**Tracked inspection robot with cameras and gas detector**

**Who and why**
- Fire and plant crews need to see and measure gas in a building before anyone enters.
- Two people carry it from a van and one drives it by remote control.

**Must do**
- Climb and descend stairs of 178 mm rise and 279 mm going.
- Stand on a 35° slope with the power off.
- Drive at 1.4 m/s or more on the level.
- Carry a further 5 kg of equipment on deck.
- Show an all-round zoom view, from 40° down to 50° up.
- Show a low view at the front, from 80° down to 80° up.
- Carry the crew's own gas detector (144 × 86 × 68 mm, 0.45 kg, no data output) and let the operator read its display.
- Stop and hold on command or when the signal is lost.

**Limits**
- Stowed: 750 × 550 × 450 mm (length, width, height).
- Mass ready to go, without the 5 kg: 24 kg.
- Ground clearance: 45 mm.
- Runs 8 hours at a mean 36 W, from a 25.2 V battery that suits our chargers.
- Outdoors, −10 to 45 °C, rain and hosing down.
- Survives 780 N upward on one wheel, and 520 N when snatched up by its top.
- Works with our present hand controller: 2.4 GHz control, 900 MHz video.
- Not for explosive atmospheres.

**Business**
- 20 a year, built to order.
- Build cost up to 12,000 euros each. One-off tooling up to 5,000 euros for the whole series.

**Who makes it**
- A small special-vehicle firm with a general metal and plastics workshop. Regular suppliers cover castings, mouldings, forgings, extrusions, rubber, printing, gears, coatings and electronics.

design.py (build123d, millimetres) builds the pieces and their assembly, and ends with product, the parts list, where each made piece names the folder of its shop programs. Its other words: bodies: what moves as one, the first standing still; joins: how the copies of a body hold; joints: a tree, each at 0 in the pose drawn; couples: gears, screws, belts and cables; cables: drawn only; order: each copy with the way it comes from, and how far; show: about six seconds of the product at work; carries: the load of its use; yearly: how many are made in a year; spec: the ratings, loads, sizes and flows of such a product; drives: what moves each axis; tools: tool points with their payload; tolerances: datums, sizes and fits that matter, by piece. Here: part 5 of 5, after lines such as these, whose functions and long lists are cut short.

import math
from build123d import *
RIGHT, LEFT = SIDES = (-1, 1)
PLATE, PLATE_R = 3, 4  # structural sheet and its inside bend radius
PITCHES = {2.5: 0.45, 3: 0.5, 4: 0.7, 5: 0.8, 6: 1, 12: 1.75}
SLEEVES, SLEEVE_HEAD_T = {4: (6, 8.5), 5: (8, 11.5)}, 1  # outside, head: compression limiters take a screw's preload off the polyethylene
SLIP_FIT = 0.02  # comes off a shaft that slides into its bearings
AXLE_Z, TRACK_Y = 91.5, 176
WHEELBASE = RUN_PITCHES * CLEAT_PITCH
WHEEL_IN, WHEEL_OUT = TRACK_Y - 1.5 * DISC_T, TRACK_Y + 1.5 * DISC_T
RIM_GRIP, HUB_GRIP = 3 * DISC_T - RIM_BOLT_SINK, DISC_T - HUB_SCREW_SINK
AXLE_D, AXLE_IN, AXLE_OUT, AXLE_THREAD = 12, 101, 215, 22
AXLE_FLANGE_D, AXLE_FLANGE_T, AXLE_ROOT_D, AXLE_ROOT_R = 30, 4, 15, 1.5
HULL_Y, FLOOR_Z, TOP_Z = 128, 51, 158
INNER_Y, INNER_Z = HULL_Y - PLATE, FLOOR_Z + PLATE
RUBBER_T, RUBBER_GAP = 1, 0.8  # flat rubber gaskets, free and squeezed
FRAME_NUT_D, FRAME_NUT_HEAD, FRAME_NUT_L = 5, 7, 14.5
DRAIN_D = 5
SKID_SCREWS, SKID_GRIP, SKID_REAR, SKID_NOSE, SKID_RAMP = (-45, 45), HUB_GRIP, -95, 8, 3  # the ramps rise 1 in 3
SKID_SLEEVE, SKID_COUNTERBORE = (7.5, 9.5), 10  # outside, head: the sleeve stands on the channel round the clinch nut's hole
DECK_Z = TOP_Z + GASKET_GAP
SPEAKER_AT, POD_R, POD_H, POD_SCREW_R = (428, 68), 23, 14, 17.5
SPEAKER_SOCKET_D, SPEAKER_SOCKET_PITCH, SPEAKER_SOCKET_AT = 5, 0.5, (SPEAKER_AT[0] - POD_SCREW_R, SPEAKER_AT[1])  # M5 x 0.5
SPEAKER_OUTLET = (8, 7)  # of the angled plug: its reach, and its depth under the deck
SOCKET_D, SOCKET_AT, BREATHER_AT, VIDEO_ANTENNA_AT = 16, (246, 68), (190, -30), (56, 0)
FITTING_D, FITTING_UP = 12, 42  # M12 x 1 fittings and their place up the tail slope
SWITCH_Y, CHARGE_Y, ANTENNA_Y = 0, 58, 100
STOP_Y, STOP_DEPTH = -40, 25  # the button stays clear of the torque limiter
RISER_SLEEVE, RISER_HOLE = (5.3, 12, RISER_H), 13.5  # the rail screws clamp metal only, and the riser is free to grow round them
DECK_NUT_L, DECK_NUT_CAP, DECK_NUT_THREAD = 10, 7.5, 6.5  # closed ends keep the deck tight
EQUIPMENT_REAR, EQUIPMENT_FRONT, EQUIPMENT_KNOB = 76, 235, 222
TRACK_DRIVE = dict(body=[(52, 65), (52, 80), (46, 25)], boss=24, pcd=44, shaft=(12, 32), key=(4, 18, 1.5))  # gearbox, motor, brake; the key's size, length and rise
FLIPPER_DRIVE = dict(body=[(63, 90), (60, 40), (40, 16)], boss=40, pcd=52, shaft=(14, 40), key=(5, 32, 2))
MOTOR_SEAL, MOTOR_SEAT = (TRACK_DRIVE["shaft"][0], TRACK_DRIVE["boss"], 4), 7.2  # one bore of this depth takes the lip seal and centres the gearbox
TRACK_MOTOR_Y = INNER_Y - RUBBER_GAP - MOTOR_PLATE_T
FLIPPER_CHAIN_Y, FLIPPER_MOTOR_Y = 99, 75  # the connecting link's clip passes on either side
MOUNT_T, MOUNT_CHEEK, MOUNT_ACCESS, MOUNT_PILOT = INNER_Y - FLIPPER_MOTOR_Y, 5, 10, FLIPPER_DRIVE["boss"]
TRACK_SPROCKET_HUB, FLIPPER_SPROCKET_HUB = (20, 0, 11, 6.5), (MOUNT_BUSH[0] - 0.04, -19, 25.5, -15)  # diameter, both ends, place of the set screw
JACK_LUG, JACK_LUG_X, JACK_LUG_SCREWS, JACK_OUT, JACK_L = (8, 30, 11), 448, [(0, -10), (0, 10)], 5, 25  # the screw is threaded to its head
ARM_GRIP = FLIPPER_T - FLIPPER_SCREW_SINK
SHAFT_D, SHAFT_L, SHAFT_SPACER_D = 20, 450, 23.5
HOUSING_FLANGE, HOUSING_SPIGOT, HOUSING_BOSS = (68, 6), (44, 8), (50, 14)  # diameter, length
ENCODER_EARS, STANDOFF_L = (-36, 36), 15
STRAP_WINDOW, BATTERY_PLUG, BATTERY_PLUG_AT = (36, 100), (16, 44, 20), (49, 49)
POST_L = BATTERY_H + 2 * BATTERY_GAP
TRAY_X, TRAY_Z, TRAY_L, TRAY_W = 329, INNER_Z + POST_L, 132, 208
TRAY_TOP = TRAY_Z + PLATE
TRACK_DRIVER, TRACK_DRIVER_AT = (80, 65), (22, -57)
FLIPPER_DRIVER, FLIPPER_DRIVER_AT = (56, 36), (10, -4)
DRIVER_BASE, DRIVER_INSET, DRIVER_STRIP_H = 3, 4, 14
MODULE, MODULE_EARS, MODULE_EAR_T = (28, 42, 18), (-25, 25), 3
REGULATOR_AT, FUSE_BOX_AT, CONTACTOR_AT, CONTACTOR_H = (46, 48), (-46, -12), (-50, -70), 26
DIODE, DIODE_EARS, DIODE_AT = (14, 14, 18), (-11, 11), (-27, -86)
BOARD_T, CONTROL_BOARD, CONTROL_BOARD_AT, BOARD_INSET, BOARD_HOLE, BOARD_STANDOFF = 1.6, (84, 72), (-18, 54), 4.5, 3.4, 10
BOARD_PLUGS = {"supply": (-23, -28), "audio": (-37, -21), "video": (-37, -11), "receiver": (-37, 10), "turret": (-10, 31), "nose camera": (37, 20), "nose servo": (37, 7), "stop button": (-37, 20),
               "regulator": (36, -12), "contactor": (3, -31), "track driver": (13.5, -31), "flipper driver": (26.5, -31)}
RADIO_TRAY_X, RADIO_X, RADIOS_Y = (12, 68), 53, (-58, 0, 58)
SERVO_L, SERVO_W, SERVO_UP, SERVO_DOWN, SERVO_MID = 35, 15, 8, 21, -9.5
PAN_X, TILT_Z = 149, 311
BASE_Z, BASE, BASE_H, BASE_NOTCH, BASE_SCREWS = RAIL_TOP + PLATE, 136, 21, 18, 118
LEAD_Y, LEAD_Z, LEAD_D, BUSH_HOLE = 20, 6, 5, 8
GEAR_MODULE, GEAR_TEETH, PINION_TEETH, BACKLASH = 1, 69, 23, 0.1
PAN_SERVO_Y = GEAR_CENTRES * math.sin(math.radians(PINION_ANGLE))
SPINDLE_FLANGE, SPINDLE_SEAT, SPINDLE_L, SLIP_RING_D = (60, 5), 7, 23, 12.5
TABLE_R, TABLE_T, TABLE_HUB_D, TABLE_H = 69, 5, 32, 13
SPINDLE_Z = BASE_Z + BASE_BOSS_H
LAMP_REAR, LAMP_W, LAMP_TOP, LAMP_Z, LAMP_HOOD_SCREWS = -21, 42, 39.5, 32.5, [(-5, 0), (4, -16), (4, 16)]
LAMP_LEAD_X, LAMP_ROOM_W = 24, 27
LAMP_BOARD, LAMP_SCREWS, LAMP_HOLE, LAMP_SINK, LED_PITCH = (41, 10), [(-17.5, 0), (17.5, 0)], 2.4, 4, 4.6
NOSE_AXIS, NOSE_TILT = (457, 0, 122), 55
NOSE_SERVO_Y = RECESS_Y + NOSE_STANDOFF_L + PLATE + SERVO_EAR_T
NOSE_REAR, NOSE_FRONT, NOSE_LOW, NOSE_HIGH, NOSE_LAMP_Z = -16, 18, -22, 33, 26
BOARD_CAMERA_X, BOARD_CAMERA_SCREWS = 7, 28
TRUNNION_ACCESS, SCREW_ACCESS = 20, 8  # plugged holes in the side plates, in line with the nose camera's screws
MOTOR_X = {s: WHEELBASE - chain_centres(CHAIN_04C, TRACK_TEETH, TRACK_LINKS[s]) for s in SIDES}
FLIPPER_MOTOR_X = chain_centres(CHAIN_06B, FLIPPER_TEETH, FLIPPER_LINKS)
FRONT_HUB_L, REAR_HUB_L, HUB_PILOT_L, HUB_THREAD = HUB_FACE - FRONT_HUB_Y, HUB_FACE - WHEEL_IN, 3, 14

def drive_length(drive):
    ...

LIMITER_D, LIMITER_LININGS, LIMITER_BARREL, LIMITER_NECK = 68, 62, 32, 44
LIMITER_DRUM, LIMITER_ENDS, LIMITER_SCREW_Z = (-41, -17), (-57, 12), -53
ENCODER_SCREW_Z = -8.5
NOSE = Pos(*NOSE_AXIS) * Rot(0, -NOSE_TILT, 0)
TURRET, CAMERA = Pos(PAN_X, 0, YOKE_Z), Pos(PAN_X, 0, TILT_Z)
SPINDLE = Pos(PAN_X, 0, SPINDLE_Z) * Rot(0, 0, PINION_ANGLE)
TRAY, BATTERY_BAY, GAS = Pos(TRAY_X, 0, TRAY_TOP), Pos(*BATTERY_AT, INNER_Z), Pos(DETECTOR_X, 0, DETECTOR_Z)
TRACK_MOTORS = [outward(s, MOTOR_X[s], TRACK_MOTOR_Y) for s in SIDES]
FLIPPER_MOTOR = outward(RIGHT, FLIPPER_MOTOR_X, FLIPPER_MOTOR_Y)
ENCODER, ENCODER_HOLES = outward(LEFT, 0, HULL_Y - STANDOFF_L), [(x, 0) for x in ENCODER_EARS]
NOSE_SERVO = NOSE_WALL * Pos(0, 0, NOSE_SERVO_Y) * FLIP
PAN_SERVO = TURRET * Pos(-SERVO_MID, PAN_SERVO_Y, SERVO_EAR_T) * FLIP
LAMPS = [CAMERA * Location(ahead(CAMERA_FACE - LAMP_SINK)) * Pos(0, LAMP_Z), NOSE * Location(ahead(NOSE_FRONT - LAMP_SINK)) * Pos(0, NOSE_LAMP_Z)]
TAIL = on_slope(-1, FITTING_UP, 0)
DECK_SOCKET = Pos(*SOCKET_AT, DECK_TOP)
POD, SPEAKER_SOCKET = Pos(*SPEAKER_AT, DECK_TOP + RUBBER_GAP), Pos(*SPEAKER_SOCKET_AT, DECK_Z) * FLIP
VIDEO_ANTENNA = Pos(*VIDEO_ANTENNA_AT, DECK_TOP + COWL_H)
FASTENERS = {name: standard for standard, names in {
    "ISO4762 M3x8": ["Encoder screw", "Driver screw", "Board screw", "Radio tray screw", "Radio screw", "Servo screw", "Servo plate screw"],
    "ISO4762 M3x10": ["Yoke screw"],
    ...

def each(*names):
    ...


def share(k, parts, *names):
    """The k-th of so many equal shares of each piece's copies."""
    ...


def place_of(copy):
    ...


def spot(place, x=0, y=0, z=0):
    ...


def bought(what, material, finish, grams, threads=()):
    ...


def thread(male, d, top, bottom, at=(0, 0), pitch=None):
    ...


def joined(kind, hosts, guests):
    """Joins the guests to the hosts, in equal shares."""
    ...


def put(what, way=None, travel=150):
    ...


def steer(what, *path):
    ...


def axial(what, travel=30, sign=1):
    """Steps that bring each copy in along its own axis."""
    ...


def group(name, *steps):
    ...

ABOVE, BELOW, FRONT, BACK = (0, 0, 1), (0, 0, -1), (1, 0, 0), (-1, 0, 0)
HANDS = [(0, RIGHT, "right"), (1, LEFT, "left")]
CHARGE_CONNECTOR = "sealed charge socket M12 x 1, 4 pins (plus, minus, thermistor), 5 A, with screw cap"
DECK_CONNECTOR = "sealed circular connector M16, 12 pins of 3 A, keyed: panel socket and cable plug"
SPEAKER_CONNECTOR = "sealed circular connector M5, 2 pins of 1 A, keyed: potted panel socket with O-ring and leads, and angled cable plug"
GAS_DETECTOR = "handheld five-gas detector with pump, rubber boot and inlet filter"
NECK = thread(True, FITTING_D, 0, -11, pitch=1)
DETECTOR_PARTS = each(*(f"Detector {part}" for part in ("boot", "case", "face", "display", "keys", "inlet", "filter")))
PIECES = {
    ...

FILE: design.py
    "Bypass diode": bought("Schottky diode module 40 A 100 V, potted, with an insulated base and two terminals", "epoxy", "black plastic", 9),
    "Drive contactor": bought("power relay module, normally open, 70 A 30 V DC, with precharge, coil 12 V 1.8 W", "pa6", "black plastic", 55),
    "Breather": bought("membrane vent plug M12 x 1, with its sealing ring", "pa6", "black plastic", 3, [NECK]),
    "Charge socket": bought(CHARGE_CONNECTOR, "nickel-plated brass", "nickel", 12, [NECK, thread(True, FITTING_D, 10, 2, pitch=1)]),
    "Charge cap": bought(CHARGE_CONNECTOR, "pa6", "black plastic", 1.2, [thread(False, FITTING_D, 3, 10, pitch=1)]),
    "Deck socket": bought(DECK_CONNECTOR, "nickel-plated brass", "nickel", 18, [thread(True, SOCKET_D, 0, -11, pitch=1.5), thread(True, SOCKET_D, 10, 2, pitch=0.75)]),
    "Turret plug": bought(DECK_CONNECTOR, "nickel-plated brass", "black", 30, [thread(False, SOCKET_D, 3, 10, pitch=0.75)]),
    "Speaker socket": bought(SPEAKER_CONNECTOR, "nickel-plated brass", "nickel", 1.5,
                             [thread(True, SPEAKER_SOCKET_D, *ends, pitch=SPEAKER_SOCKET_PITCH) for ends in ((0, -PLATE), (5, 2))]),
    "Speaker plug": bought(SPEAKER_CONNECTOR, "TPU", "black plastic", 1, [thread(False, SPEAKER_SOCKET_D, 2.5, 5, pitch=SPEAKER_SOCKET_PITCH)]),
    "Control antenna": bought("dipole whip antenna 2.4 GHz with knuckle, 140 long, bulkhead M12 x 1", "TPU", "black plastic", 22, [NECK]),
    "Video antenna": bought("quarter-wave whip antenna 900 MHz, 86 long, bulkhead M12 x 1", "TPU", "black plastic", 14, [NECK]),
    "Master switch": bought("sealed toggle switch M12 x 1, 10 A 30 V", "pa6", "black plastic", 32, [thread(True, FITTING_D, 11, 0, pitch=1)]),
    "Stop button": bought("sealed emergency stop button 16 mm, latching, turn to release, with a positively opening contact, 1 A 30 V DC", "pa6", "red plastic", 20,
                          [thread(True, SOCKET_D, 0, -11, pitch=1.5)]),
    "Lead connector": bought("sealed cable feed-through with strain relief, for an 8 mm hole", "TPU", "black plastic", 1.2),
    "Cable bush": bought("rubber cable bush 5 x 3 x 5", "rubber EPDM", "black rubber", 0.08),
    "Thermal pad": bought("self-adhesive thermal pad 6.5 x 5 x 1, 3 W/(m K), insulating, non-fogging", "acrylic rubber", "grey rubber", 0.08),
    "Rail cap": bought("push-on end cap for tube 25 x 25, 17 long", "polyethylene", "black plastic", 4.5),
    "Detector boot": bought(GAS_DETECTOR, "rubber", "#e0a800 plastic", 80),
    "Detector case": bought(GAS_DETECTOR, "PC", "#26231f plastic", 320),
    "Detector face": bought(GAS_DETECTOR, "PC", "#b4b2b4 plastic", 22),
    "Detector display": bought(GAS_DETECTOR, "PC", "#787a78 plastic", 12),
    "Detector keys": bought(GAS_DETECTOR, "PC", "#3a3a3e plastic", 3),
    "Detector inlet": bought(GAS_DETECTOR, "PC", "black plastic", 5),
    "Detector filter": bought(GAS_DETECTOR, "PP", "white plastic", 3),
    "Hand knob": bought("knurled knob, head 20, stainless stud M5 x 20", "pa6 and stainless steel", "black plastic", 6, [thread(True, 5, 0, -20)]),
    "Turret knob": bought("knurled knob, head 13, stainless stud M4 x 10", "pa6 and stainless steel", "black plastic", 2.5, [thread(True, 4, 0, -10)]),
    "Post": bought(f"hexagon standoff M4 x {POST_L}, female-female, 7 across flats, aluminium", "aluminium", "aluminium", 7.5,
                   [thread(False, 4, 0, 11), thread(False, 4, POST_L, POST_L - 11)]),
    "Rivet nut": bought("blind rivet nut M5, reduced head, sheet 0.5-3, steel", "zinc steel", "zinc steel", 1.64, [thread(False, 5, -6.4, -11.9)]),
    "Frame nut": bought("sealed blind rivet nut M3, flat head, closed end, sheet 2-3.5, steel", "zinc steel", "zinc steel", 1.5, [thread(False, 3, -5, 1 - FRAME_NUT_L)]),
    **{name: bought(f"headed compression limiter for M{d}, {SLEEVES[d][0]} x {grip + SLEEVE_HEAD_T}, aluminium 2024", "aluminium", "black anodised", grams)
       for name, d, grip, grams in (("Rim sleeve", 4, RIM_GRIP, 1.3), ("Hub sleeve", 4, HUB_GRIP, 0.45), ("Arm sleeve", 5, ARM_GRIP, 1))},
    "Skid sleeve": bought(f"headed compression limiter for M4, {SKID_SLEEVE[0]} x {SKID_GRIP + SLEEVE_HEAD_T}, aluminium 2024", "aluminium", "black anodised", 0.9),
    "Riser sleeve": bought("round spacer for M5, {} x {} x {}, aluminium".format(*RISER_SLEEVE), "aluminium", "black anodised", 3.9),
    "Deck nut": bought("blind self-clinching nut M5, closed end, steel", "zinc steel", "zinc steel", 2.8, [thread(False, 5, -0.9, DECK_NUT_THREAD)]),
    "End washer": bought("penny washer M6, 30 x 1.5, zinc steel", "mild steel", "zinc steel", 7.9),
    "Trunnion access plug": bought(f"blind sealing grommet for a {TRUNNION_ACCESS} mm hole, 3 mm panel", "rubber EPDM", "black rubber", 1.6),
    "Screw access plug": bought(f"blind sealing grommet for an {SCREW_ACCESS} mm hole, 3 mm panel", "rubber EPDM", "black rubber", 0.4),
    "Nose cover screw": bought("self-sealing button head screw M3 x 8, O-ring under the head", "stainless steel", "stainless steel", 0.6, [thread(True, 3, 0, -8)]),
    "Drain screw": bought("self-sealing button head screw M5 x 6, O-ring under the head", "stainless steel", "stainless steel", 1.8, [thread(True, DRAIN_D, 0, -6)]),
}
for plated in {name for name in FASTENERS if not name.endswith("O-ring")} - {"Panel screw", "Window screw", "Camera screw", "Shell insert"}:
    PIECES[plated]["finish"] = "zinc steel"
PIECES["Stub axle"]["threads"] = [thread(True, AXLE_D, AXLE_IN - HULL_Y, AXLE_IN - HULL_Y + AXLE_THREAD)]
for hub, size, rim, bore, height in (("Torque limiter", 5, -LIMITER_BARREL, -SHAFT_D, LIMITER_SCREW_Z), ("Flipper encoder rotor", 4, 28, SHAFT_D, ENCODER_SCREW_Z),
                                     ("Track motor sprocket", 4, TRACK_SPROCKET_HUB[0], TRACK_DRIVE["shaft"][0], TRACK_SPROCKET_HUB[3]),
                                     ("Flipper motor sprocket", 4, FLIPPER_SPROCKET_HUB[0], FLIPPER_DRIVE["shaft"][0], FLIPPER_SPROCKET_HUB[3])):
    PIECES[hub]["threads"] = [{"male": False, "d": size, "pitch": PITCHES[size], "from": [0, rim / 2, height], "to": [0, bore / 2, height]}]

WHEEL_PIECES = ("Inner disc", "Cog disc", "Outer disc", "Rim sleeve", "Rim bolt", "Rim washer", "Rim nut", "Hub sleeve", "Hub screw with thread lock")
CAMERA_PIECES = ("Drive trunnion", "Servo hub", "Trunnion", "Trunnion screw with thread lock", "Lamp board", "Lamp heat sink", "Thermal pad", "Lamp screw", "Tilt servo output")
BODIES = {
    "hull": ["Belly-1"],
    **{f"{hand} drive wheel": share(k, 4, *WHEEL_PIECES)
       + share(k, 2, "Front hub", "Front bearing outer ring", "Root bearing outer ring", "Wheel sprocket", "Sprocket screw with thread lock") for k, _, hand in HANDS},
    **{f"{hand} idler wheel": share(k + 2, 4, *WHEEL_PIECES) + share(k, 2, "Rear hub", "Rear bearing outer ring") for k, _, hand in HANDS},
    **{f"{hand} motor output": share(k, 2, "Track motor shaft", "Track motor key", "Track motor sprocket") + share(k, 3, "Sprocket set screw with thread lock")
       for k, _, hand in HANDS},
    "flippers": each("Flipper shaft", "Flipper arm", "Arm screw with thread lock", "Flipper hub", "Hub key", "Limiter key", "Shaft set screw with thread lock", "Shaft spacer",
                     "Arm sleeve", "End washer", "End screw with thread lock", "Bearing shield",
                     "Torque limiter", "Limiter sprocket",
                     "Flipper encoder rotor", "Encoder set screw", "Shaft bearing inner ring", "Rear bearing inner ring", "Rear bearing spacer"),
    "flipper motor output": each("Flipper motor shaft", "Flipper motor key", "Flipper motor sprocket") + ["Sprocket set screw with thread lock-3"],
    "turret": each("Turntable", "Yoke", "Yoke screw", "Cheek cover", "Cheek screw", "Cheek foot screw", "Pan servo", "Tilt servo screw", "Slip ring rotor",
                   "Pan bearing outer ring", "Tilt bearing cup", "Tilt bearing outer ring") + share(0, 2, "Tilt servo", "Servo screw"),
    "pan servo output": each("Pan servo output", "Pan pinion", "Pinion screw with thread lock"),
    "camera": each("Camera housing", "Camera bezel", "Zoom camera", "Zoom lens", "Zoom screw", "Lens ring", "Camera window", "Window screw", "Camera back", "Camera screw",
                   "Tilt bearing inner ring") + each("Cable bush")[:2]
    + share(0, 2, *CAMERA_PIECES),
    "nose camera": each("Nose camera shell", "Nose camera back", "Nose back screw", "Board camera", "Board camera screw", "Nose window", "Lamp window", "Shell insert")
    + share(1, 2, *CAMERA_PIECES) + ["Cable bush-3"],
}

SIDE_PLATES, CHEEKS = each("Right side plate", "Left side plate"), each("Right recess cheek", "Left recess cheek")
JOINS = [
    # TIG welds
    *joined("weld", ["Belly-1"], SIDE_PLATES + CHEEKS + each("Recess back", "Bulkhead", "Top frame")),
    *joined("weld", ["Top frame-1"], SIDE_PLATES + CHEEKS + each("Recess back")),
    *joined("weld", ["Recess back-1"], CHEEKS),
    *joined("weld", SIDE_PLATES, each("Bulkhead", "Bulkhead")),
    *joined("weld", SIDE_PLATES, each("Skid channel")),
    *joined("weld", ["Deck-1"], each("Cowl", "Cowl end")),
    *joined("weld", ["Cowl-1"], each("Cowl end")),
    *joined("weld", each("Cage hoop", "Cage hoop"), each("Cage foot")),
    *joined("weld", ["Cage crossbar-1"], each("Cage hoop")),
    # Clinched, set and pressed parts
    *joined("press", ["Belly-1"], each("Floor stud")),
    *joined("press", ["Top frame-1"], each("Radio tray nut")),
    *joined("crimp", ["Top frame-1"], each("Frame nut")),
    *joined("snap", SIDE_PLATES, each("Trunnion access plug")),
    *joined("snap", SIDE_PLATES[:1], each("Screw access plug")),
    *joined("press", SIDE_PLATES, each("Housing nut")),
    *joined("press", SIDE_PLATES, each("Lug nut")),
    *joined("press", SIDE_PLATES[1:], each("Encoder standoff")),
    *joined("press", CHEEKS[:1], each("Nose standoff")),
    *joined("press", each("Skid channel"), each("Skid nut")),
    *joined("press", ["Deck-1"], each("Deck nut")),
    *joined("press", ["Equipment plate-1"], each("Plate nut")),
    *joined("press", ["Electronics tray-1"], each("Board standoff")),
    *joined("crimp", each("Rail"), each("Rivet nut")),
    *joined("press", each("Rail"), each("Rail cap")),
    *joined("press", ["Nose camera shell-1"], each("Shell insert")),
    *joined("press", each("Front hub"), each("Front bearing outer ring")),
    *joined("press", each("Rear hub"), each("Rear bearing outer ring")),
    *joined("press", each("Bearing housing"), each("Shaft bearing outer ring")),
    *joined("press", each("Bearing housing"), each("Shaft seal")),
    *joined("press", each("Motor plate"), each("Motor shaft seal")),
    *joined("press", each("Fuse box"), each("Flipper fuse", "Control fuse")),
    *joined("press", each("Tilt bearing cup"), each("Tilt bearing outer ring")),
    ["Sprocket bush-1", "Flipper motor mount-1", "press"],
    ["Cable bush-3", "Trunnion-2", "press"],
    *joined("press", ["Turntable-1"], each("Pan bearing outer ring")),
    *joined("clamp", each("Stub axle"), each("Axle collar")),
    ["Pan circlip-1", "Pan spindle-1", "snap"],
    # Bonded parts; the cameras' seams are bedded in silicone as well, which isn't listed
    *joined("glue", CHEEKS, each("Nose bush")),
    *joined("glue", ["Nose camera shell-1"], each("Nose window", "Lamp window")),
    *joined("glue", ["Deck-1"], each("Detector pad", "Detector cushion")),
    *joined("glue", each("Belly", "Battery clamp", "Bulkhead"), each("Battery pad", "Battery side pad")),
    *joined("glue", ["Top frame-1"], each("Deck gasket", "Nose gasket")),
    ["Speaker-1", "Speaker pod-1", "glue"],
    *joined("glue", each("Lamp heat sink"), each("Thermal pad")),
    *joined("glue", each("Camera housing", "Nose camera back"), each("Lamp heat sink")),  # with heat-conducting epoxy
    *joined("glue", each("Camera housing"), each("Cable bush")[:2]),
    ["Lead connector-1", "Turret base-1", "glue"],
    ["Slip ring-1", "Pan spindle-1", "glue"],
    *joined("glue", ["Yoke-1"], each("Tilt bearing cup")),
    ["Lens ring-1", "Camera bezel-1", "glue"],
    ["Zoom lens-1", "Zoom camera-1", "glue"],
]


def hinge(name, base, moves, at, axis=(0, 1, 0), span=None):
    return {"name": name, "type": "hinge", "on": base, "moves": moves, "at": list(at), "axis": list(axis), **({"range": list(span)} if span else {})}


JOINTS = [
    *[hinge(f"{hand} track", "hull", f"{hand} drive wheel", (WHEELBASE, s * TRACK_Y, AXLE_Z)) for _, s, hand in HANDS],
    *[hinge(f"{hand} idler", "hull", f"{hand} idler wheel", (0, s * TRACK_Y, AXLE_Z)) for _, s, hand in HANDS],
    *[hinge(f"{hand} motor", "hull", f"{hand} motor output", spot(TRACK_MOTORS[k])) for k, _, hand in HANDS],
    hinge("flipper", "hull", "flippers", (0, 0, AXLE_Z), (0, -1, 0)),
    hinge("flipper motor", "hull", "flipper motor output", spot(FLIPPER_MOTOR), (0, -1, 0)),
    hinge("pan", "hull", "turret", spot(TURRET), ABOVE, (-180, 180)),
    hinge("pan servo", "turret", "pan servo output", spot(PAN_SERVO, z=SERVO_UP), ABOVE),
    hinge("tilt", "turret", "camera", spot(CAMERA), (0, -1, 0), (-45, 60)),
    hinge("nose tilt", "hull", "nose camera", NOSE_AXIS, (0, -1, 0), (-90 - NOSE_TILT, 90 - NOSE_TILT)),
]
COUPLES = [
    *[{"follows": f"{hand} idler", "drive": f"{hand} track", "between": [f"Cog disc-{k + 3}", f"Cog disc-{k + 1}"], "belt": f"Track belt-{k + 1}"} for k, _, hand in HANDS],
    *[{"follows": f"{hand} motor", "drive": f"{hand} track", "between": share(k, 2, "Track motor sprocket", "Wheel sprocket"), "belt": f"{hand.title()} chain-1"}
      for k, _, hand in HANDS],
    {"follows": "flipper motor", "drive": "flipper", "between": ["Flipper motor sprocket-1", "Limiter sprocket-1"], "belt": "Flipper chain-1"},
    {"follows": "pan servo", "drive": "pan", "ratio": GEAR_TEETH / PINION_TEETH, "between": ["Pan pinion-1", "Pan gear-1"]},
]

def rings(name, number):
    return [f"{name} bearing {ring} ring-{number}" for ring in ("inner", "outer")]


def wheel(k, s, hand, end):
    """Builds one wheel on the bench."""
    n, out, back = k + 2 * (end == "Rear"), (0, s, 0), (0, -s, 0)
    if end == "Front":
        hub = [put(rings("Root", k + 1), back), put(rings("Front", k + 1), out)]
        sprocket = [put(share(k, 2, "Wheel sprocket"), back), *axial(share(k, 2, "Sprocket screw with thread lock"))]
    else:
        hub, sprocket = [put(rings("Rear", 2 * k + 1), back), put(share(k, 2, "Rear bearing spacer"), out), put(rings("Rear", 2 * k + 2), out)], []
    return group(f"{hand} {end.lower()} wheel", put(f"{end} hub-{k + 1}"), *hub,
                 put(share(n, 4, "Outer disc"), out), *axial(share(n, 4, "Hub sleeve")), *axial(share(n, 4, "Hub screw with thread lock")),
                 put(share(n, 4, "Cog disc"), back), put(share(n, 4, "Inner disc"), back), *axial(share(n, 4, "Rim sleeve"), 50),
                 *axial(share(n, 4, "Rim bolt"), 50), *axial(share(n, 4, "Rim washer")), *axial(share(n, 4, "Rim nut")), *sprocket)


def track(k, s):
    """Lays the belt on and screws the guide blocks to it; those beside the tail go on at the top and are wound round."""
    blocks = share(k, 2, "Guide block")
    behind_top = {block: math.degrees(math.atan2(-p.X, p.Z - AXLE_Z)) for block in blocks[::2] for p in [place_of(block).position]}
    at_tail = sorted((block for block, angle in behind_top.items() if angle > 0), key=behind_top.get, reverse=True)
    return [{"put": share(k, 2, "Track belt"), "in_place": "wound"},  # laced with the axle slid back, then tightened to 150 N a run
            *[{**put(block, (0, -s, 0), 60), "turn": {"at": [0, 0, AXLE_Z], "axis": [0, 1, 0], "angle": behind_top[block]}} for block in at_tail],
            put([block for block in behind_top if block not in at_tail], (0, -s, 0), 60), put(blocks[1::2], (0, s, 0)), *axial(share(k, 2, "Belt screw"))]


def running_gear(k, s, hand):
    """Fits motor, axle, skids, wheels, chain, belt, panel and flipper on one side."""
    out, back = (0, s, 0), (0, -s, 0)
    return [
        group(f"{hand} motor plate", put(share(k, 2, "Motor plate")), put(share(k, 2, "Motor shaft seal", "Motor face O-ring", "Motor screw O-ring"), back)),
        group(f"{hand} track motor", put(share(k, 2, "Track motor", "Track motor shaft")), put(f"@{hand} motor plate", out), put(share(k, 2, "Motor gasket"), out),
              *axial(share(k, 2, "Track motor key"))),  # the key goes in once the seal's lip has passed
        steer(f"@{hand} track motor", (0, -47 * s, 0), (0, 0, 150)), *axial(share(k, 2, "Motor washer")), *axial(share(k, 2, "Track motor screw with thread lock")),
        put(share(k, 2, "Track motor sprocket"), out), *axial(share(k, 3, "Sprocket set screw with thread lock"), 80),
        group(f"{hand} axle", put(share(k, 2, "Stub axle")), *[put(what, back) for what in (*share(k, 2, "Axle O-ring", "Axle seal plate"), f"Wall O-ring-{k + 1}")]),
        put(f"@{hand} axle", out), steer(share(k, 2, "Axle plate"), (0, -28 * s, 0), (-70, 0, 0), (0, 0, 150)),
        steer(share(k, 2, "Axle nut"), (0, -20 * s, 0), (-62, 0, 0), (0, 0, 150)),
        put(share(k, 2, "Jack lug"), out), *axial(share(k, 2, "Lug screw with thread lock")), steer(share(k, 2, "Jack screw with thread lock"), (-JACK_L, 0, 0), (0, 150 * s, 0)),
        put(share(k, 2, "Lower skid"), BELOW), put(share(k, 2, "Upper skid"), ABOVE), *axial(share(k, 2, "Skid sleeve"), 50),
        *axial(share(k, 2, "Skid screw with thread lock"), 50),
        wheel(k, s, hand, "Front"), put(f"@{hand} front wheel", out), put(share(k, 2, "Axle spacer"), out), put(share(k, 2, "Axle collar"), out),
        {"put": [f"{hand.title()} chain-1"], "in_place": "opened"},
        put(share(k, 2, "Bearing shield"), out), wheel(k, s, hand, "Rear"), put(f"@{hand} rear wheel", out), put(share(k, 2, "Shaft spacer"), out),
        *axial(share(k, 2, "Hub key"), 100), put(share(k, 2, "Flipper hub"), out), *axial(share(k, 3, "Shaft set screw with thread lock")),
        *axial(share(k, 2, "End washer")), *axial(share(k, 2, "End screw with thread lock")),
        *track(k, s),
        put(share(k, 2, "Side panel"), out), *axial(share(k, 2, "Panel screw")),
        put(share(k, 2, "Flipper arm"), out), *axial(share(k, 2, "Arm sleeve")), *axial(share(k, 2, "Arm screw with thread lock"), 40),
    ]


def trunnions(k):
    """Hangs a camera: all goes in straight along its axis."""
    return [step for name in ("Drive trunnion", "Servo hub", "Trunnion", "Trunnion screw with thread lock") for step in axial(share(k, 2, name), 110)]


def heat_sink(k):
    return group(f"heat sink {k + 1}", put(share(k, 2, "Lamp heat sink")), *axial(share(k, 2, "Thermal pad")))


def lamp(k):
    return [*axial(share(k, 2, "Lamp board")), *axial(share(k, 2, "Lamp screw"))]


INTO_TAIL = [-24 * v for v in TAIL.z_axis.direction]
ORDER = [
    # The hull is welded first
    put("Belly-1"), *axial(each("Floor stud"), sign=-1),
    group("right side", put(SIDE_PLATES[0]), *axial(share(0, 2, "Housing nut", "Lug nut"))), put("@right side", (0, RIGHT, 0)),
    group("left side", put(SIDE_PLATES[1]), *axial(share(1, 2, "Housing nut", "Lug nut")), *axial(each("Encoder standoff"), sign=-1)), put("@left side", (0, LEFT, 0)),
    put(each("Bulkhead"), ABOVE),
    group("recess", put("Recess back-1"), put(CHEEKS, ABOVE), *axial(each("Nose standoff"), sign=-1)), put("@recess", ABOVE),
    group("top frame", put("Top frame-1"), *axial(each("Radio tray nut"))), put("@top frame", ABOVE),
    *[step for k, s, hand in HANDS for step in (group(f"{hand} channel", put(share(k, 2, "Skid channel")), *axial(share(k, 2, "Skid nut"))), put(f"@{hand} channel", (0, s, 0)))],
    *axial(each("Drain screw")),
    # Nose camera
    *[steer(share(k, 2, "Nose bush"), (0, -10 * s, 0), (100, 0, 0)) for k, s, _ in HANDS], *axial(each("Nose O-ring"), 110),
    heat_sink(1),
    group("nose camera", put("Nose camera shell-1"), *axial(each("Shell insert")), *axial(each("Nose window")), *axial(each("Board camera"), 60, -1),
          *axial(each("Board camera screw"), 40),
          *lamp(1), *axial(each("Lamp window")), put("@heat sink 2", -NOSE.x_axis.direction, 40), *axial(each("Nose camera back")), *axial(each("Nose back screw"))),
    put("@nose camera", FRONT),
    *trunnions(1), *axial(["Cable bush-3"], 110),
    group("nose servo", put("Nose servo plate-1"), put(share(1, 2, "Tilt servo", "Tilt servo output"), (0, RIGHT, 0)), *axial(share(1, 2, "Servo screw"))),
    steer("@nose servo", (0, -25, 0), (-35, 0, 0), (0, 0, 80)), *axial(each("Servo plate screw"), 110),
    *axial(each("Trunnion access plug", "Screw access plug")),
    # Tail fittings
    *axial(each("Charge socket", "Control antenna", "Stop button"), 50), *axial(each("Charge cap")),
    steer(each("Fitting nut")[:2], [1.3 * v for v in INTO_TAIL], (70, -25, 0), (0, 0, 80)),
    steer("Socket nut-2", [1.3 * v for v in INTO_TAIL], (70, 0, 0), (0, 0, 80)),
    steer("Master switch-1", [1.3 * v for v in INTO_TAIL], (70, 0, 0), (0, 0, 100)), *axial(["Fitting nut-3"]),
    # Flipper shaft and drive
    steer(each("Flipper encoder", "Flipper encoder rotor"), (0, -40, 0), (60, 0, 0), (0, 0, 150)), steer(each("Encoder screw"), (0, -40, 0), (60, 0, 0), (0, 0, 150)),
    steer(each("Torque limiter", "Limiter sprocket"), (0, 90, 0), (60, 0, 0), (0, 0, 150)),
    group("shaft", put("Flipper shaft-1"), *axial(each("Limiter key"))), put("@shaft", (0, RIGHT, 0), 480), *axial(["Shaft set screw with thread lock-3", "Encoder set screw-1"]),
    *[step for k, s, hand in HANDS for step in (
        group(f"{hand} housing", put(share(k, 2, "Bearing housing")), put(rings("Shaft", k + 1), (0, s, 0)), put(share(k, 2, "Shaft seal"), (0, -s, 0)),
              put(f"Wall O-ring-{k + 3}", (0, -s, 0))),
        put(f"@{hand} housing", (0, s, 0)), *axial(share(k, 2, "Housing screw with thread lock")))],
    group("flipper gear motor", put(each("Flipper motor", "Flipper motor shaft")), *axial(each("Flipper motor key")), *axial(each("Flipper motor sprocket"), 60),
          *axial(["Sprocket set screw with thread lock-3"])),
    group("flipper motor", put("Flipper motor mount-1"), *axial(each("Sprocket bush", "Mount O-ring")), put("@flipper gear motor", (0, LEFT, 0)),
          *axial(each("Motor screw with thread lock"), 70)),
    steer("@flipper motor", (0, 20, 0), (0, 0, 150)),
    *[steer(each(name), (0, -30, 0), (-60, 0, 0), (0, 0, 150)) for name in ("Mount washer", "Mount screw with thread lock")],
    {"put": ["Flipper chain-1"], "in_place": "opened"},  # each chain is closed by its connecting link
    # Running gear
    *[step for hand in HANDS for step in running_gear(*hand)],
    # Supply and electronics
    put(each("Post"), ABOVE), put(["Battery pad-1", *each("Battery side pad")], ABOVE), put("Drive battery-1", ABOVE),
    group("battery clamp", put("Battery clamp-1"), put("Battery pad-2", BELOW)), put("@battery clamp", ABOVE),
    group("electronics", put("Electronics tray-1"), *axial(each("Board standoff"), sign=-1),
          put(each("Track driver", "Flipper driver", "Servo regulator", "Fuse box", "Drive contactor", "Bypass diode", "Control board"), ABOVE),
          *axial(each("Driver screw", "Board screw"))),
    put("@electronics", ABOVE), put(each("Post screw with thread lock"), ABOVE), put(each("Flipper fuse", "Control fuse"), ABOVE),
    group("radios", put("Radio tray-1"), put(each("Audio amplifier", "Video transmitter", "Control receiver"), ABOVE), *axial(each("Radio screw"))),
    put("@radios", ABOVE), *axial(each("Radio tray screw")), put("Battery plug-1", ABOVE),
    # Covers and deck
    *axial(each("Frame nut")),  # the rivet nuts are set from outside
    *axial(each("Nose gasket", "Deck gasket")), *axial(each("Gasket shim")), *axial(each("Nose cover")), *axial(each("Nose cover screw")),
    group("speaker", put("Speaker pod-1"), put("Speaker-1", BELOW)),
    group("deck", put("Deck-1"), put("Cowl-1", ABOVE), put(each("Cowl end"), ABOVE), *axial(each("Deck nut", "Speaker socket")), put("Pod gasket-1", ABOVE),
          put("@speaker", ABOVE), *axial(each("Pod screw", "Speaker plug")),
          put(each("Deck socket", "Breather", "Video antenna"), ABOVE), *axial(each("Fitting nut")[3:] + ["Socket nut-1"], 60)),
    put("@deck", ABOVE), put(each("Deck screw"), ABOVE),
    *[group(f"{hand} rail", put(share(k, 2, "Rail")), *axial(share(k, 2, "Rivet nut", "Rail cap"))) for k, _, hand in HANDS],
    put(each("Rail riser"), ABOVE), put(each("Riser sleeve"), ABOVE), put("@right rail", ABOVE), put("@left rail", ABOVE), put(each("Rail screw with thread lock"), ABOVE),
    # Turret
    heat_sink(0),
    group("camera", put("Camera housing-1"), *axial(each("Cable bush")[:2]), put(each("Zoom camera", "Zoom lens"), BACK), *axial(each("Zoom screw")),
          put("Camera bezel-1", FRONT), put("@heat sink 1", FRONT),
          put("Camera back-1", BACK), *axial(each("Camera screw")), *lamp(0), put("Lens ring-1", FRONT), put("Camera window-1", FRONT), *axial(each("Window screw"))),
    group("servo cover", put("Cheek cover-1"), put(share(0, 2, "Tilt servo", "Tilt servo output"), (0, LEFT, 0)), *axial(each("Tilt servo screw"))),
    *[group(f"{hand} cup", put(share(k, 2, "Tilt bearing cup")), put(rings("Tilt", k + 1), (0, s, 0))) for k, s, hand in HANDS],
    group("yoke", put("Yoke-1"), *[steer(f"@{hand} cup", (0, -20 * s, 0), (0, 0, 60)) for _, s, hand in HANDS]),
    group("turntable", put("Turntable-1"), put(rings("Pan", 1), BELOW), put("Pan bearing spacer-1", ABOVE), put(rings("Pan", 2), ABOVE),
          put(each("Pan servo", "Pan servo output"), ABOVE), *axial(share(0, 2, "Servo screw")), put("Pan pinion-1", BELOW), *axial(each("Pinion screw with thread lock"))),
    group("turret", put("Turret base-1"), put("Lead connector-1", FRONT), put("Pan spindle-1", ABOVE), put("Pan gear-1", ABOVE), *axial(each("Spindle screw with thread lock")),
          put("@turntable", ABOVE),
          put("Pan circlip-1", ABOVE), put(each("Slip ring", "Slip ring rotor"), ABOVE), put("@yoke", ABOVE), put(each("Yoke screw"), ABOVE), put("@camera", ABOVE),
          *trunnions(0), put("@servo cover", (0, RIGHT, 0)),
          put("Cheek cover-2", (0, LEFT, 0)), *axial(each("Cheek screw", "Cheek foot screw"), 40)),
    group("equipment plate", put("Equipment plate-1"), *axial(each("Plate nut"))), put("@equipment plate", ABOVE),
    put("@turret", ABOVE), put(each("Turret knob", "Turret plug"), ABOVE),
    # Cage and detector
    group("cage", put("Cage crossbar-1"), *[put(f"Cage hoop-{k + 1}", (0, s, 0)) for k, s, _ in HANDS], put(each("Cage foot"), BELOW)), put("@cage", ABOVE, 200),
    *[steer(share(k, 2, name), (0, 0, 40), (0, 150 * s, 0)) for name in ("Cage washer", "Cage screw with thread lock") for k, s, _ in HANDS],
    put(each("Detector pad", "Detector cushion"), ABOVE), put(DETECTOR_PARTS, ABOVE), put("Detector hood-1", ABOVE),
    *[steer(share(k, 2, "Hand knob"), (0, 0, 40), (0, 150 * s, 0)) for k, s, _ in HANDS],
]


def cable(d, colour, *way, body="hull"):
    """A cable laid along a line of corners, each rounded to over three diameters; a name in the line changes the body that carries it."""
    bodies, points = [], []
    for item in way:
        if isinstance(item, str):
            body = item
        else:
            bodies.append(body)
            points.append(Vector(*item))
    runs = [(b - a).normalized() for a, b in zip(points, points[1:])]
    through = [(bodies[0], points[0], runs[0])]
    for carrier, corner, before, after in zip(bodies[1:], points[1:], runs, runs[1:]):
        lead = 3.2 * d * math.tan(math.radians(before.get_angle(after)) / 2)
        through += [(carrier, corner - before * lead, before), (carrier, corner + after * lead, after)]
    through.append((bodies[-1], points[-1], runs[-1]))
    return {"d": d, "finish": f"{colour} rubber", "through": [[carrier, [round(v, 2) for v in p], [round(v, 4) for v in run]] for carrier, p, run in through]}


LOW_Z, POWER_Z, LINK_Z, SENSOR_Z, SIGNAL_Z, SOUND_Z = 128, 135.5, 140, 144, 148.5, 153  # the harness's layers
PACK_PLUG, STRIP_X, PLUG_Z = place_of("Battery plug-1").position, TRAY_X + TRACK_DRIVER_AT[0] - TRACK_DRIVER[0] / 2, TRAY_Z + BOARD_STANDOFF + BOARD_T
PACK_X, PACK_Y = PACK_PLUG.X - BATTERY_PLUG[0] / 2, PACK_PLUG.Y + BATTERY_PLUG[1] / 2
FUSE_X, CONTACTOR_X, DIODE_X = (TRAY_X + at[0] for at in (FUSE_BOX_AT, CONTACTOR_AT, DIODE_AT))
CONTACTOR_FRONT, DIODE_LEFT, STRIP_TOP = CONTACTOR_X + MODULE[0] / 2, DIODE_AT[1] + DIODE[1] / 2, TRAY_TOP + DRIVER_STRIP_H
SPEAKER_LEAD_Z, LOOP_Z = DECK_Z - SPEAKER_OUTLET[1], INNER_Z + 12  # service loops hang in the bay left of the battery
FUSE_RIGHT, FUSE_LEFT, CONTACTOR_LEFT = FUSE_BOX_AT[1] - MODULE[1] / 2, FUSE_BOX_AT[1] + MODULE[1] / 2, CONTACTOR_AT[1] + MODULE[1] / 2
TRACK_OUT_X, FLIPPER_OUT_X = STRIP_X + TRACK_DRIVER[0], STRIP_X + FLIPPER_DRIVER[0]
TRACK_END_Y, FLIPPER_END_Y = drive_length(TRACK_DRIVE) - TRACK_MOTOR_Y, drive_length(FLIPPER_DRIVE) - FLIPPER_MOTOR_Y
ROTOR_TOP, LEAD, LEAD_TOP = SPINDLE_Z + SPINDLE_L + 4, place_of("Lead connector-1"), 245
RIBBON_Z, TWO_CORES, THREE_CORES = ROTOR_TOP + 4.5, (("red", -0.5), ("black", 0.5)), (("black", -1), ("red", 0), ("yellow", 1))
FIVE_CORES = [(colour, 0.55 * k) for k, colour in enumerate(("red", "black", "yellow", "white", "blue"), -2)]  # supply, return, video, zoom, lamp


def from_tail(y, depth, bend):
    return spot(TAIL, 0, y, -depth), spot(TAIL, 0, y, -depth - bend)


def from_radio(y, z):
    back, middle = RADIO_X - MODULE[0] / 2, TOP_Z + PLATE + MODULE[2] / 2
    return (back, y, middle), (back - 12, y, middle), (back - 12, y, z)


def to_board(plug, z=SIGNAL_Z, pin=(0, 0)):
    x, y = map(sum, zip((TRAY_X, 0), CONTROL_BOARD_AT, BOARD_PLUGS[plug], pin))
    return (x, y, z), (x, y, PLUG_Z)


def from_rotor(x, y, over=0):
    return (PAN_X + x, y, ROTOR_TOP), (PAN_X + x, y, RIBBON_Z + over)


# Rails
#   25.2 V, 50 A: battery (protected at 60 A) > plug > fuse 50 A > contactor 70 A > track driver and flipper fuse; cores of 6 mm2. At most 18 + 18 + 5.6 A.
#     The bypass diode lies across the contactor, cathode to the battery, on cores of 4 mm2: what the motors feed back reaches the pack with the contactor open too.
#   25.2 V, 10 A: contactor > flipper fuse 10 A > flipper driver; cores of 2.5 mm2. At most 5.6 A.
#   25.2 V, 5 A: battery > control fuse 5 A > master switch > control board > its 12 V converter, the servo regulator and the brakes; cores of 0.75 mm2. At most 3.3 A.
#   Brakes, 25.2 V, 2 A: control board, fuse 2 A > stop relay, first contact > the drivers' brake outputs > three coils; cores of 0.25 mm2. At most 0.3 + 0.3 + 0.25 A.
#   12 V, 2 A: the control board's converter > cameras, lamps, video transmitter, audio amplifier, and the coils of contactor and stop relay. At most 1.4 A.
#     The turret's share, 0.45 A, passes a resettable fuse that holds 0.75 A and trips at 1.5 A.
#   6 V, 8 A: servo regulator > cores of 0.75 mm2 > control board > a resettable fuse for each of pan, tilt and nose servo (holds 1.1 A, trips at 2 A) > its own 3 A contacts,
#     2 A slip-ring ways and cores. 0.7 A each at rated torque, 2 A for a moment at stall.
#   5 V, 0.1 A: the control board's regulator > its controller, the control receiver and the drivers' enable inputs. The drivers feed the Hall sensors and the encoder.
#   Charging, 29.4 V, 4 A: capped socket > the pack's charge port, whose diode leaves the pins dead; two more cores bring its thermistor to the charger.
# Loads
#   Right and left track motor: track driver, channels 1 and 2; three phases of 2.5 mm2, and a second cable for Hall sensors, thermistor and brake.
#   Flipper motor: flipper driver; three phases of 1 mm2, and a second cable for Hall sensors, thermistor and brake.
#   Flipper encoder: the flipper driver's position input, three cores. Nose servo: control board, three cores.
#   Pan servo, tilt servo, zoom camera and its lamp: control board > deck socket > turret lead > slip ring > ribbons. The controller turns the zoom channel into VISCA commands.
#   Nose camera and its lamp: control board, four cores through the left trunnion. Speaker: control receiver > audio amplifier > speaker plug and socket > two cores.
#   Stop button, on the tail: two cores from the control board; it breaks the 12 V feed of the coils of contactor and stop relay.
#     Once it is turned free, the control board keeps both coils off until the remote's stop has been set and released.
#   Stop button, on the remote: receiver channel 10 > control board > the same coils. Either button, a lost signal or the master switch drops both:
#     the contactor cuts the drives' supply; the relay breaks the brakes' feed and grounds both enable inputs, so all three brakes fall in whatever the motors feed back.
CABLES = [
    # Drive supply
    *[cable(4.5, colour, (PACK_X, PACK_PLUG.Y + pin, POWER_Z), (x, PACK_PLUG.Y + pin, POWER_Z), (x, y, POWER_Z), (end, y, POWER_Z))
      for colour, pin, x, y, end in (("red", -2, 214, -20, FUSE_X - MODULE[0] / 2), ("black", 8, 208, -41, STRIP_X))],
    *[cable(4.5, "red", (x, FUSE_RIGHT, LINK_Z + 1), (x, CONTACTOR_LEFT, LINK_Z + 1)) for x in (FUSE_X - 9, CONTACTOR_X + 9)],  # from the main fuse, to the flipper fuse
    cable(4.5, "red", (CONTACTOR_FRONT, -62, POWER_Z), (STRIP_X, -62, POWER_Z)),
    *[cable(3.6, "red", (DIODE_X + pin, DIODE_LEFT, z), (DIODE_X + pin, y, z), (end, y, z))
      for pin, y, z, end in ((-3, -67, POWER_Z, STRIP_X), (3, -55, LINK_Z + 1, CONTACTOR_FRONT))],  # anode, cathode
    cable(3, "red", (FUSE_X + MODULE[0] / 2, -10, POWER_Z), (STRIP_X, -10, POWER_Z)),
    cable(3, "black", *[(x, y, LINK_Z - 1) for x, y in ((STRIP_X, -36), (301, -36), (301, -2), (STRIP_X, -2))]),
    # Control supply, stop and charging
    cable(2.4, "red", (FUSE_X - 10, FUSE_LEFT, LINK_Z), (FUSE_X - 10, 14, LINK_Z), (258, 21, LINK_Z), (258, 72, LOW_Z), (130, 72, LOW_Z), (44, SWITCH_Y - 8, POWER_Z),
          *from_tail(SWITCH_Y - 8, 25, 9)[::-1]),
    cable(2.4, "red", *from_tail(SWITCH_Y + 8, 25, 9), (44, SWITCH_Y + 8, POWER_Z), (128, 76, LOW_Z), (262, 76, LOW_Z), (262, 30, SOUND_Z), (276, 12, SOUND_Z + 3),
          *to_board("supply", SOUND_Z + 3, (2, 0))),
    cable(2.4, "black", (STRIP_X, 2.5, LINK_Z - 1), (304, 2.5, LINK_Z - 1), (297, 12, SENSOR_Z), *to_board("supply", SENSOR_Z, (-2, 0))),
    *[cable(1.4, colour, (CONTACTOR_X + pin, CONTACTOR_LEFT, SIGNAL_Z), (CONTACTOR_X + pin, -10, SIGNAL_Z), *to_board("contactor", pin=(pin, 0)))
      for colour, pin in (("red", -1), ("black", 1))],
    cable(2, "grey", *from_tail(STOP_Y, STOP_DEPTH, 9), (44, STOP_Y, LINK_Z - 1), (130, 74, LOW_Z + 4), *to_board("stop button", SENSOR_Z)),
    cable(4, "grey", *from_tail(CHARGE_Y, 18, 12), (24, 81, LOW_Z + 4), (140, 81, LOW_Z + 4), (165, 81, LOOP_Z), (195, 81, LOOP_Z), (215, 81, LOW_Z + 4),
          (PACK_PLUG.X, 81, LOW_Z + 4), (PACK_PLUG.X, PACK_Y, LOW_Z + 4)),
    # Motors: the phases are black, the sensors and brakes grey
    *[cable(d, colour, (MOTOR_X[RIGHT] + dx, TRACK_END_Y, AXLE_Z), (MOTOR_X[RIGHT] + dx, 112, AXLE_Z), (MOTOR_X[RIGHT] + dx, 112, z), (411, 112, z), (411, y, z),
            (TRACK_OUT_X, y, z)) for d, colour, dx, y, z in ((6, "black", 6, -46, POWER_Z - 1), (3.5, "grey", -6, -40, LINK_Z))],
    *[cable(d, colour, (MOTOR_X[LEFT] + dx, -TRACK_END_Y, AXLE_Z), (MOTOR_X[LEFT] + dx, y, AXLE_Z), (411, y, AXLE_Z), (411, y, POWER_Z), (TRACK_OUT_X, y, POWER_Z))
      for d, colour, dx, y in ((6, "black", 6, -73.5), (3.5, "grey", -6, -78.5))],
    *[cable(d, colour, (FLIPPER_MOTOR_X + dx, FLIPPER_END_Y, AXLE_Z), (FLIPPER_MOTOR_X + dx, lane, AXLE_Z), (FLIPPER_MOTOR_X + dx, lane, POWER_Z), (x, lane, POWER_Z),
            (x, y, POWER_Z), (FLIPPER_OUT_X, y, POWER_Z)) for d, colour, dx, lane, x, y in ((4.5, "black", 6, 99, 396, 2), (3.5, "grey", -6, 103.5, 400.5, -2.5))],
    # Signals
    cable(2, "grey", spot(ENCODER, y=23), (0, HULL_Y - STANDOFF_L, POWER_Z), (60, 106.5, POWER_Z), (404, 106.5, POWER_Z), (404, -6, POWER_Z), (FLIPPER_OUT_X, -6, POWER_Z)),
    *[cable(3, "grey", (x - 5, y, STRIP_TOP), (x - 5, y, SOUND_Z), *to_board(plug, SOUND_Z))  # commands, enable, the brakes' feed and return
      for plug, x, y in (("flipper driver", FLIPPER_OUT_X, -10), ("track driver", TRACK_OUT_X, -56))],
    *[cable(2.4, colour, *[spot(TRAY, REGULATOR_AT[0], REGULATOR_AT[1] + pin, MODULE[2] + up) for up in (0, 10)], *to_board("regulator", TRAY_TOP + MODULE[2] + 10, (0, pin)))
      for colour, pin in (("red", -6), ("black", -2), ("black", 2), ("yellow", 6))],  # 25.2 V, its return, the servos' return, 6 V
    cable(3, "grey", *from_radio(-8, SIGNAL_Z), (60, -8, SIGNAL_Z), (130, 85, SIGNAL_Z), (262, 85, SIGNAL_Z), *to_board("video")),
    *[cable(1.4, colour, *from_radio(pin - 50, SOUND_Z), (50, pin - 50, SOUND_Z), (130 - pin, 86 + pin, SOUND_Z), (260 + pin, 86 + pin, SOUND_Z),
            (264 + pin, 40, SOUND_Z), *to_board("audio", SOUND_Z, (0, pin))) for colour, pin in (("red", 1), ("black", -1))],
    cable(2.4, "grey", *[(RADIO_X - 10, RADIOS_Y[k], TOP_Z + PLATE + MODULE[2] + up) for k, up in ((2, 0), (2, 12), (0, 12), (0, 0))]),
    cable(3.2, "grey", *from_radio(50, SIGNAL_Z), (120, 90, SIGNAL_Z), (268, 90, SIGNAL_Z), *to_board("receiver")),
    cable(2.5, "black", *from_tail(ANTENNA_Y, 16, 10), *from_radio(68, SENSOR_Z)[::-1]),
    cable(2.5, "black", spot(VIDEO_ANTENNA, -5, 0, -14), spot(VIDEO_ANTENNA, -23, 0, -14), (33, 0, AXLE_Z + 15),
          *from_radio(18, AXLE_Z + 15)[::-1]),  # the loop lets the deck lift clear of the plug
    cable(2.4, "grey", *from_radio(-66, SENSOR_Z), (124, 93.5, SENSOR_Z), (142, 93.5, SENSOR_Z), (142, 93.5, LOOP_Z), (162, 93.5, LOOP_Z), (162, 93.5, SPEAKER_LEAD_Z),
          (382, 93.5, SPEAKER_LEAD_Z), (394, SPEAKER_AT[1], SPEAKER_LEAD_Z),
          spot(SPEAKER_SOCKET, -SPEAKER_OUTLET[0], 0, SPEAKER_OUTLET[1])),  # the loop lets the deck lift clear of the plug
    *[cable(0.9, colour, *[spot(POD, x, k, z) for x, z in ((-POD_SCREW_R, -RUBBER_GAP), (-POD_SCREW_R, 5), (-15, 7.5), (-6.75, 7.5))]) for colour, k in TWO_CORES],
    # Nose camera
    cable(2.4, "grey", spot(NOSE_SERVO, SERVO_MID - SERVO_L / 2, 0, -16), spot(NOSE_SERVO, -38, 0, -16), (NOSE_AXIS[0] - 38, -NOSE_SERVO_Y - 16, SIGNAL_Z),
          (396, -30, SIGNAL_Z), (396, 60, SIGNAL_Z), *to_board("nose servo")),
    cable(3, "black", "nose camera", spot(NOSE, BOARD_CAMERA_X - BOARD_T, -8), spot(NOSE, -9, -8), spot(NOSE, 0, 19), "hull", (NOSE_AXIS[0], 76, NOSE_AXIS[2]),
          (403, 76, SIGNAL_Z), *to_board("nose camera")),
    *[cable(0.9, colour, *[spot(NOSE, x, k, z) for x, z in ((BOARD_CAMERA_X - BOARD_T, 12), (-1, 12), (-1, NOSE_LAMP_Z), (NOSE_FRONT - LAMP_SINK, NOSE_LAMP_Z))],
            body="nose camera") for colour, k in TWO_CORES],
    # Turret
    cable(3.6, "grey", spot(DECK_SOCKET, z=-14), (*SOCKET_AT, POWER_Z), (172, SOCKET_AT[1], LINK_Z), (172, 93, LINK_Z), (SOCKET_AT[0], 93, LINK_Z),
          (275, 110, SIGNAL_Z), (301, 110, SIGNAL_Z), *to_board("turret")),  # the loop lets the deck lift clear of the plug
    cable(LEAD_D, "black", spot(DECK_SOCKET, z=32), (*SOCKET_AT, LEAD_TOP), (SOCKET_AT[0], LEAD_Y, LEAD_TOP), (SOCKET_AT[0], LEAD_Y, BASE_Z + LEAD_Z), spot(LEAD, z=6)),
    cable(2.8, "black", spot(LEAD, z=-PLATE), (PAN_X + BASE / 4, LEAD_Y, BASE_Z + 3.5), (PAN_X, 0, BASE_Z + 3.5), spot(SPINDLE, z=SPINDLE_L - 17)),
    *[cable(0.9, colour, *from_rotor(k, 1), (PAN_X + k, PAN_SERVO_Y - SERVO_W / 2, RIBBON_Z), body="turret") for colour, k in THREE_CORES],
    *[cable(0.9, colour, *from_rotor(k, -1), (PAN_X + k, -43.5, RIBBON_Z), (PAN_X + k, -43.5, TILT_Z + SERVO_MID - SERVO_L / 2), body="turret") for colour, k in THREE_CORES],
    *[cable(0.5, colour, *from_rotor(k, 0, 1.2), (PAN_X + k - 6, 35, RIBBON_Z + 1.2), (PAN_X + k - 6, 35, TILT_Z - 42), (PAN_X + k, 47, TILT_Z - 20), (PAN_X + k, 47, TILT_Z),
            "camera", (PAN_X + k, 20, TILT_Z), body="turret") for colour, k in FIVE_CORES],
    *[cable(0.9, colour, spot(CAMERA, LAMP_LEAD_X, k, 20), spot(CAMERA, LAMP_LEAD_X, k, LAMP_Z), spot(LAMPS[0], k), body="camera") for colour, k in TWO_CORES],
]

BEARING_SEATS = {"Front hub": (2, FRONT_HUB_L - 3), "Rear hub": (3, REAR_HUB_L - 3), "Bearing housing": (HOUSING_BOSS[1] - 3,), "Turntable": (-3, 3 - TABLE_H),
                 "Tilt bearing cup": (3,)}
TOLERANCES = {name: {"general": "ISO 2768-mK", "features": features} for name, features in {
    **{name: [{"at": [0, 0, z], "size": "JS7", "ra": 0.8} for z in seats] for name, seats in BEARING_SEATS.items()},
    "Flipper shaft": [{"at": [(SHAFT_D - SLIP_FIT) / 2, 0, 0], "size": "js6", "ra": 0.4}],
    "Stub axle": [{"at": [(d - SLIP_FIT) / 2, 0, y - HULL_Y], "size": "js6", "ra": 0.8} for d, y in ((AXLE_ROOT_D, WHEEL_IN), (AXLE_D, WHEEL_OUT))],
    "Motor plate": [{"at": [0, 0, MOTOR_SEAT / 2], "size": "H8"}],
    "Flipper motor mount": [{"at": [0, 0, z], "size": "H7"} for z in (MOUNT_CHEEK / 2, MOUNT_T - 3)],
}.items()}

product = {
    "name": "Tracked inspection robot with flippers, pan-tilt camera and gas detector",
    "yearly": 20,  # the series is built to order
    "pieces": PIECES,
    "bodies": BODIES,
    "joins": JOINS,
    "joints": JOINTS,
    "couples": COUPLES,
    "drives": [  # the peaks of tracks and flippers are their drivers' current limits; the brakes hold 12 N m at each wheel and 125 N m at the flippers
        *[{"joint": f"{hand} track", "by": share(k, 2, "Track motor", "Track motor shaft"), "rated": 7.4, "peak": 14.8, "speed": 1050, "brake": True} for k, _, hand in HANDS],
        {"joint": "flipper", "by": each("Flipper motor", "Flipper motor shaft"), "rated": 75, "peak": 85, "speed": 54, "brake": True},
        {"joint": "pan", "by": each("Pan servo", "Pan servo output"), "rated": 1, "peak": 2.7, "speed": 60},
        {"joint": "tilt", "by": share(0, 2, "Tilt servo", "Tilt servo output"), "rated": 0.33, "peak": 1, "speed": 60},
        {"joint": "nose tilt", "by": share(1, 2, "Tilt servo", "Tilt servo output"), "rated": 0.33, "peak": 1, "speed": 60},
    ],
    "tools": [{"on": "Equipment plate-1", "at": [EQUIPMENT_KNOB, 0, BASE_Z], "payload_kg": 5}],
    "cables": CABLES,
    "order": ORDER,
    "show": [
        {"move": {"right track": 360, "left track": 360, "nose tilt": -NOSE_TILT}, "seconds": 1.5},
        {"light": True, "seconds": 0.3},
        {"move": {"flipper": 180, "pan": -120, "tilt": 30}, "seconds": 2},
        {"move": {"pan": 100, "tilt": 10, "nose tilt": -110}, "seconds": 1.5},
        {"move": {"pan": 0, "tilt": -20, "flipper": 0, "nose tilt": 0}, "seconds": 1.7},
    ],
    "tolerances": TOLERANCES,
    "carries": [{"on": each("Rail"), "newtons": 50}],
    "spec": {
        "grams": 24000,
        "size": [669, 482, 386], "volts": 25.2, "watts": 36, "run_hours": 8,  # the mean draw of a survey that is mostly standing
        "use": "outdoor", "celsius": [-10, 45],
        "loads": [
            {"joint": "flipper", "newton_metres": 90},  # the limiter slips
            {"on": "Stub axle-1", "newtons": 780, "way": list(ABOVE), "at": [WHEELBASE, -TRACK_Y, AXLE_Z]},  # one wheel lands off a step
            {"on": "Cage crossbar-1", "newtons": 520, "way": list(ABOVE)},  # snatched up by the cage
        ],
    },
}
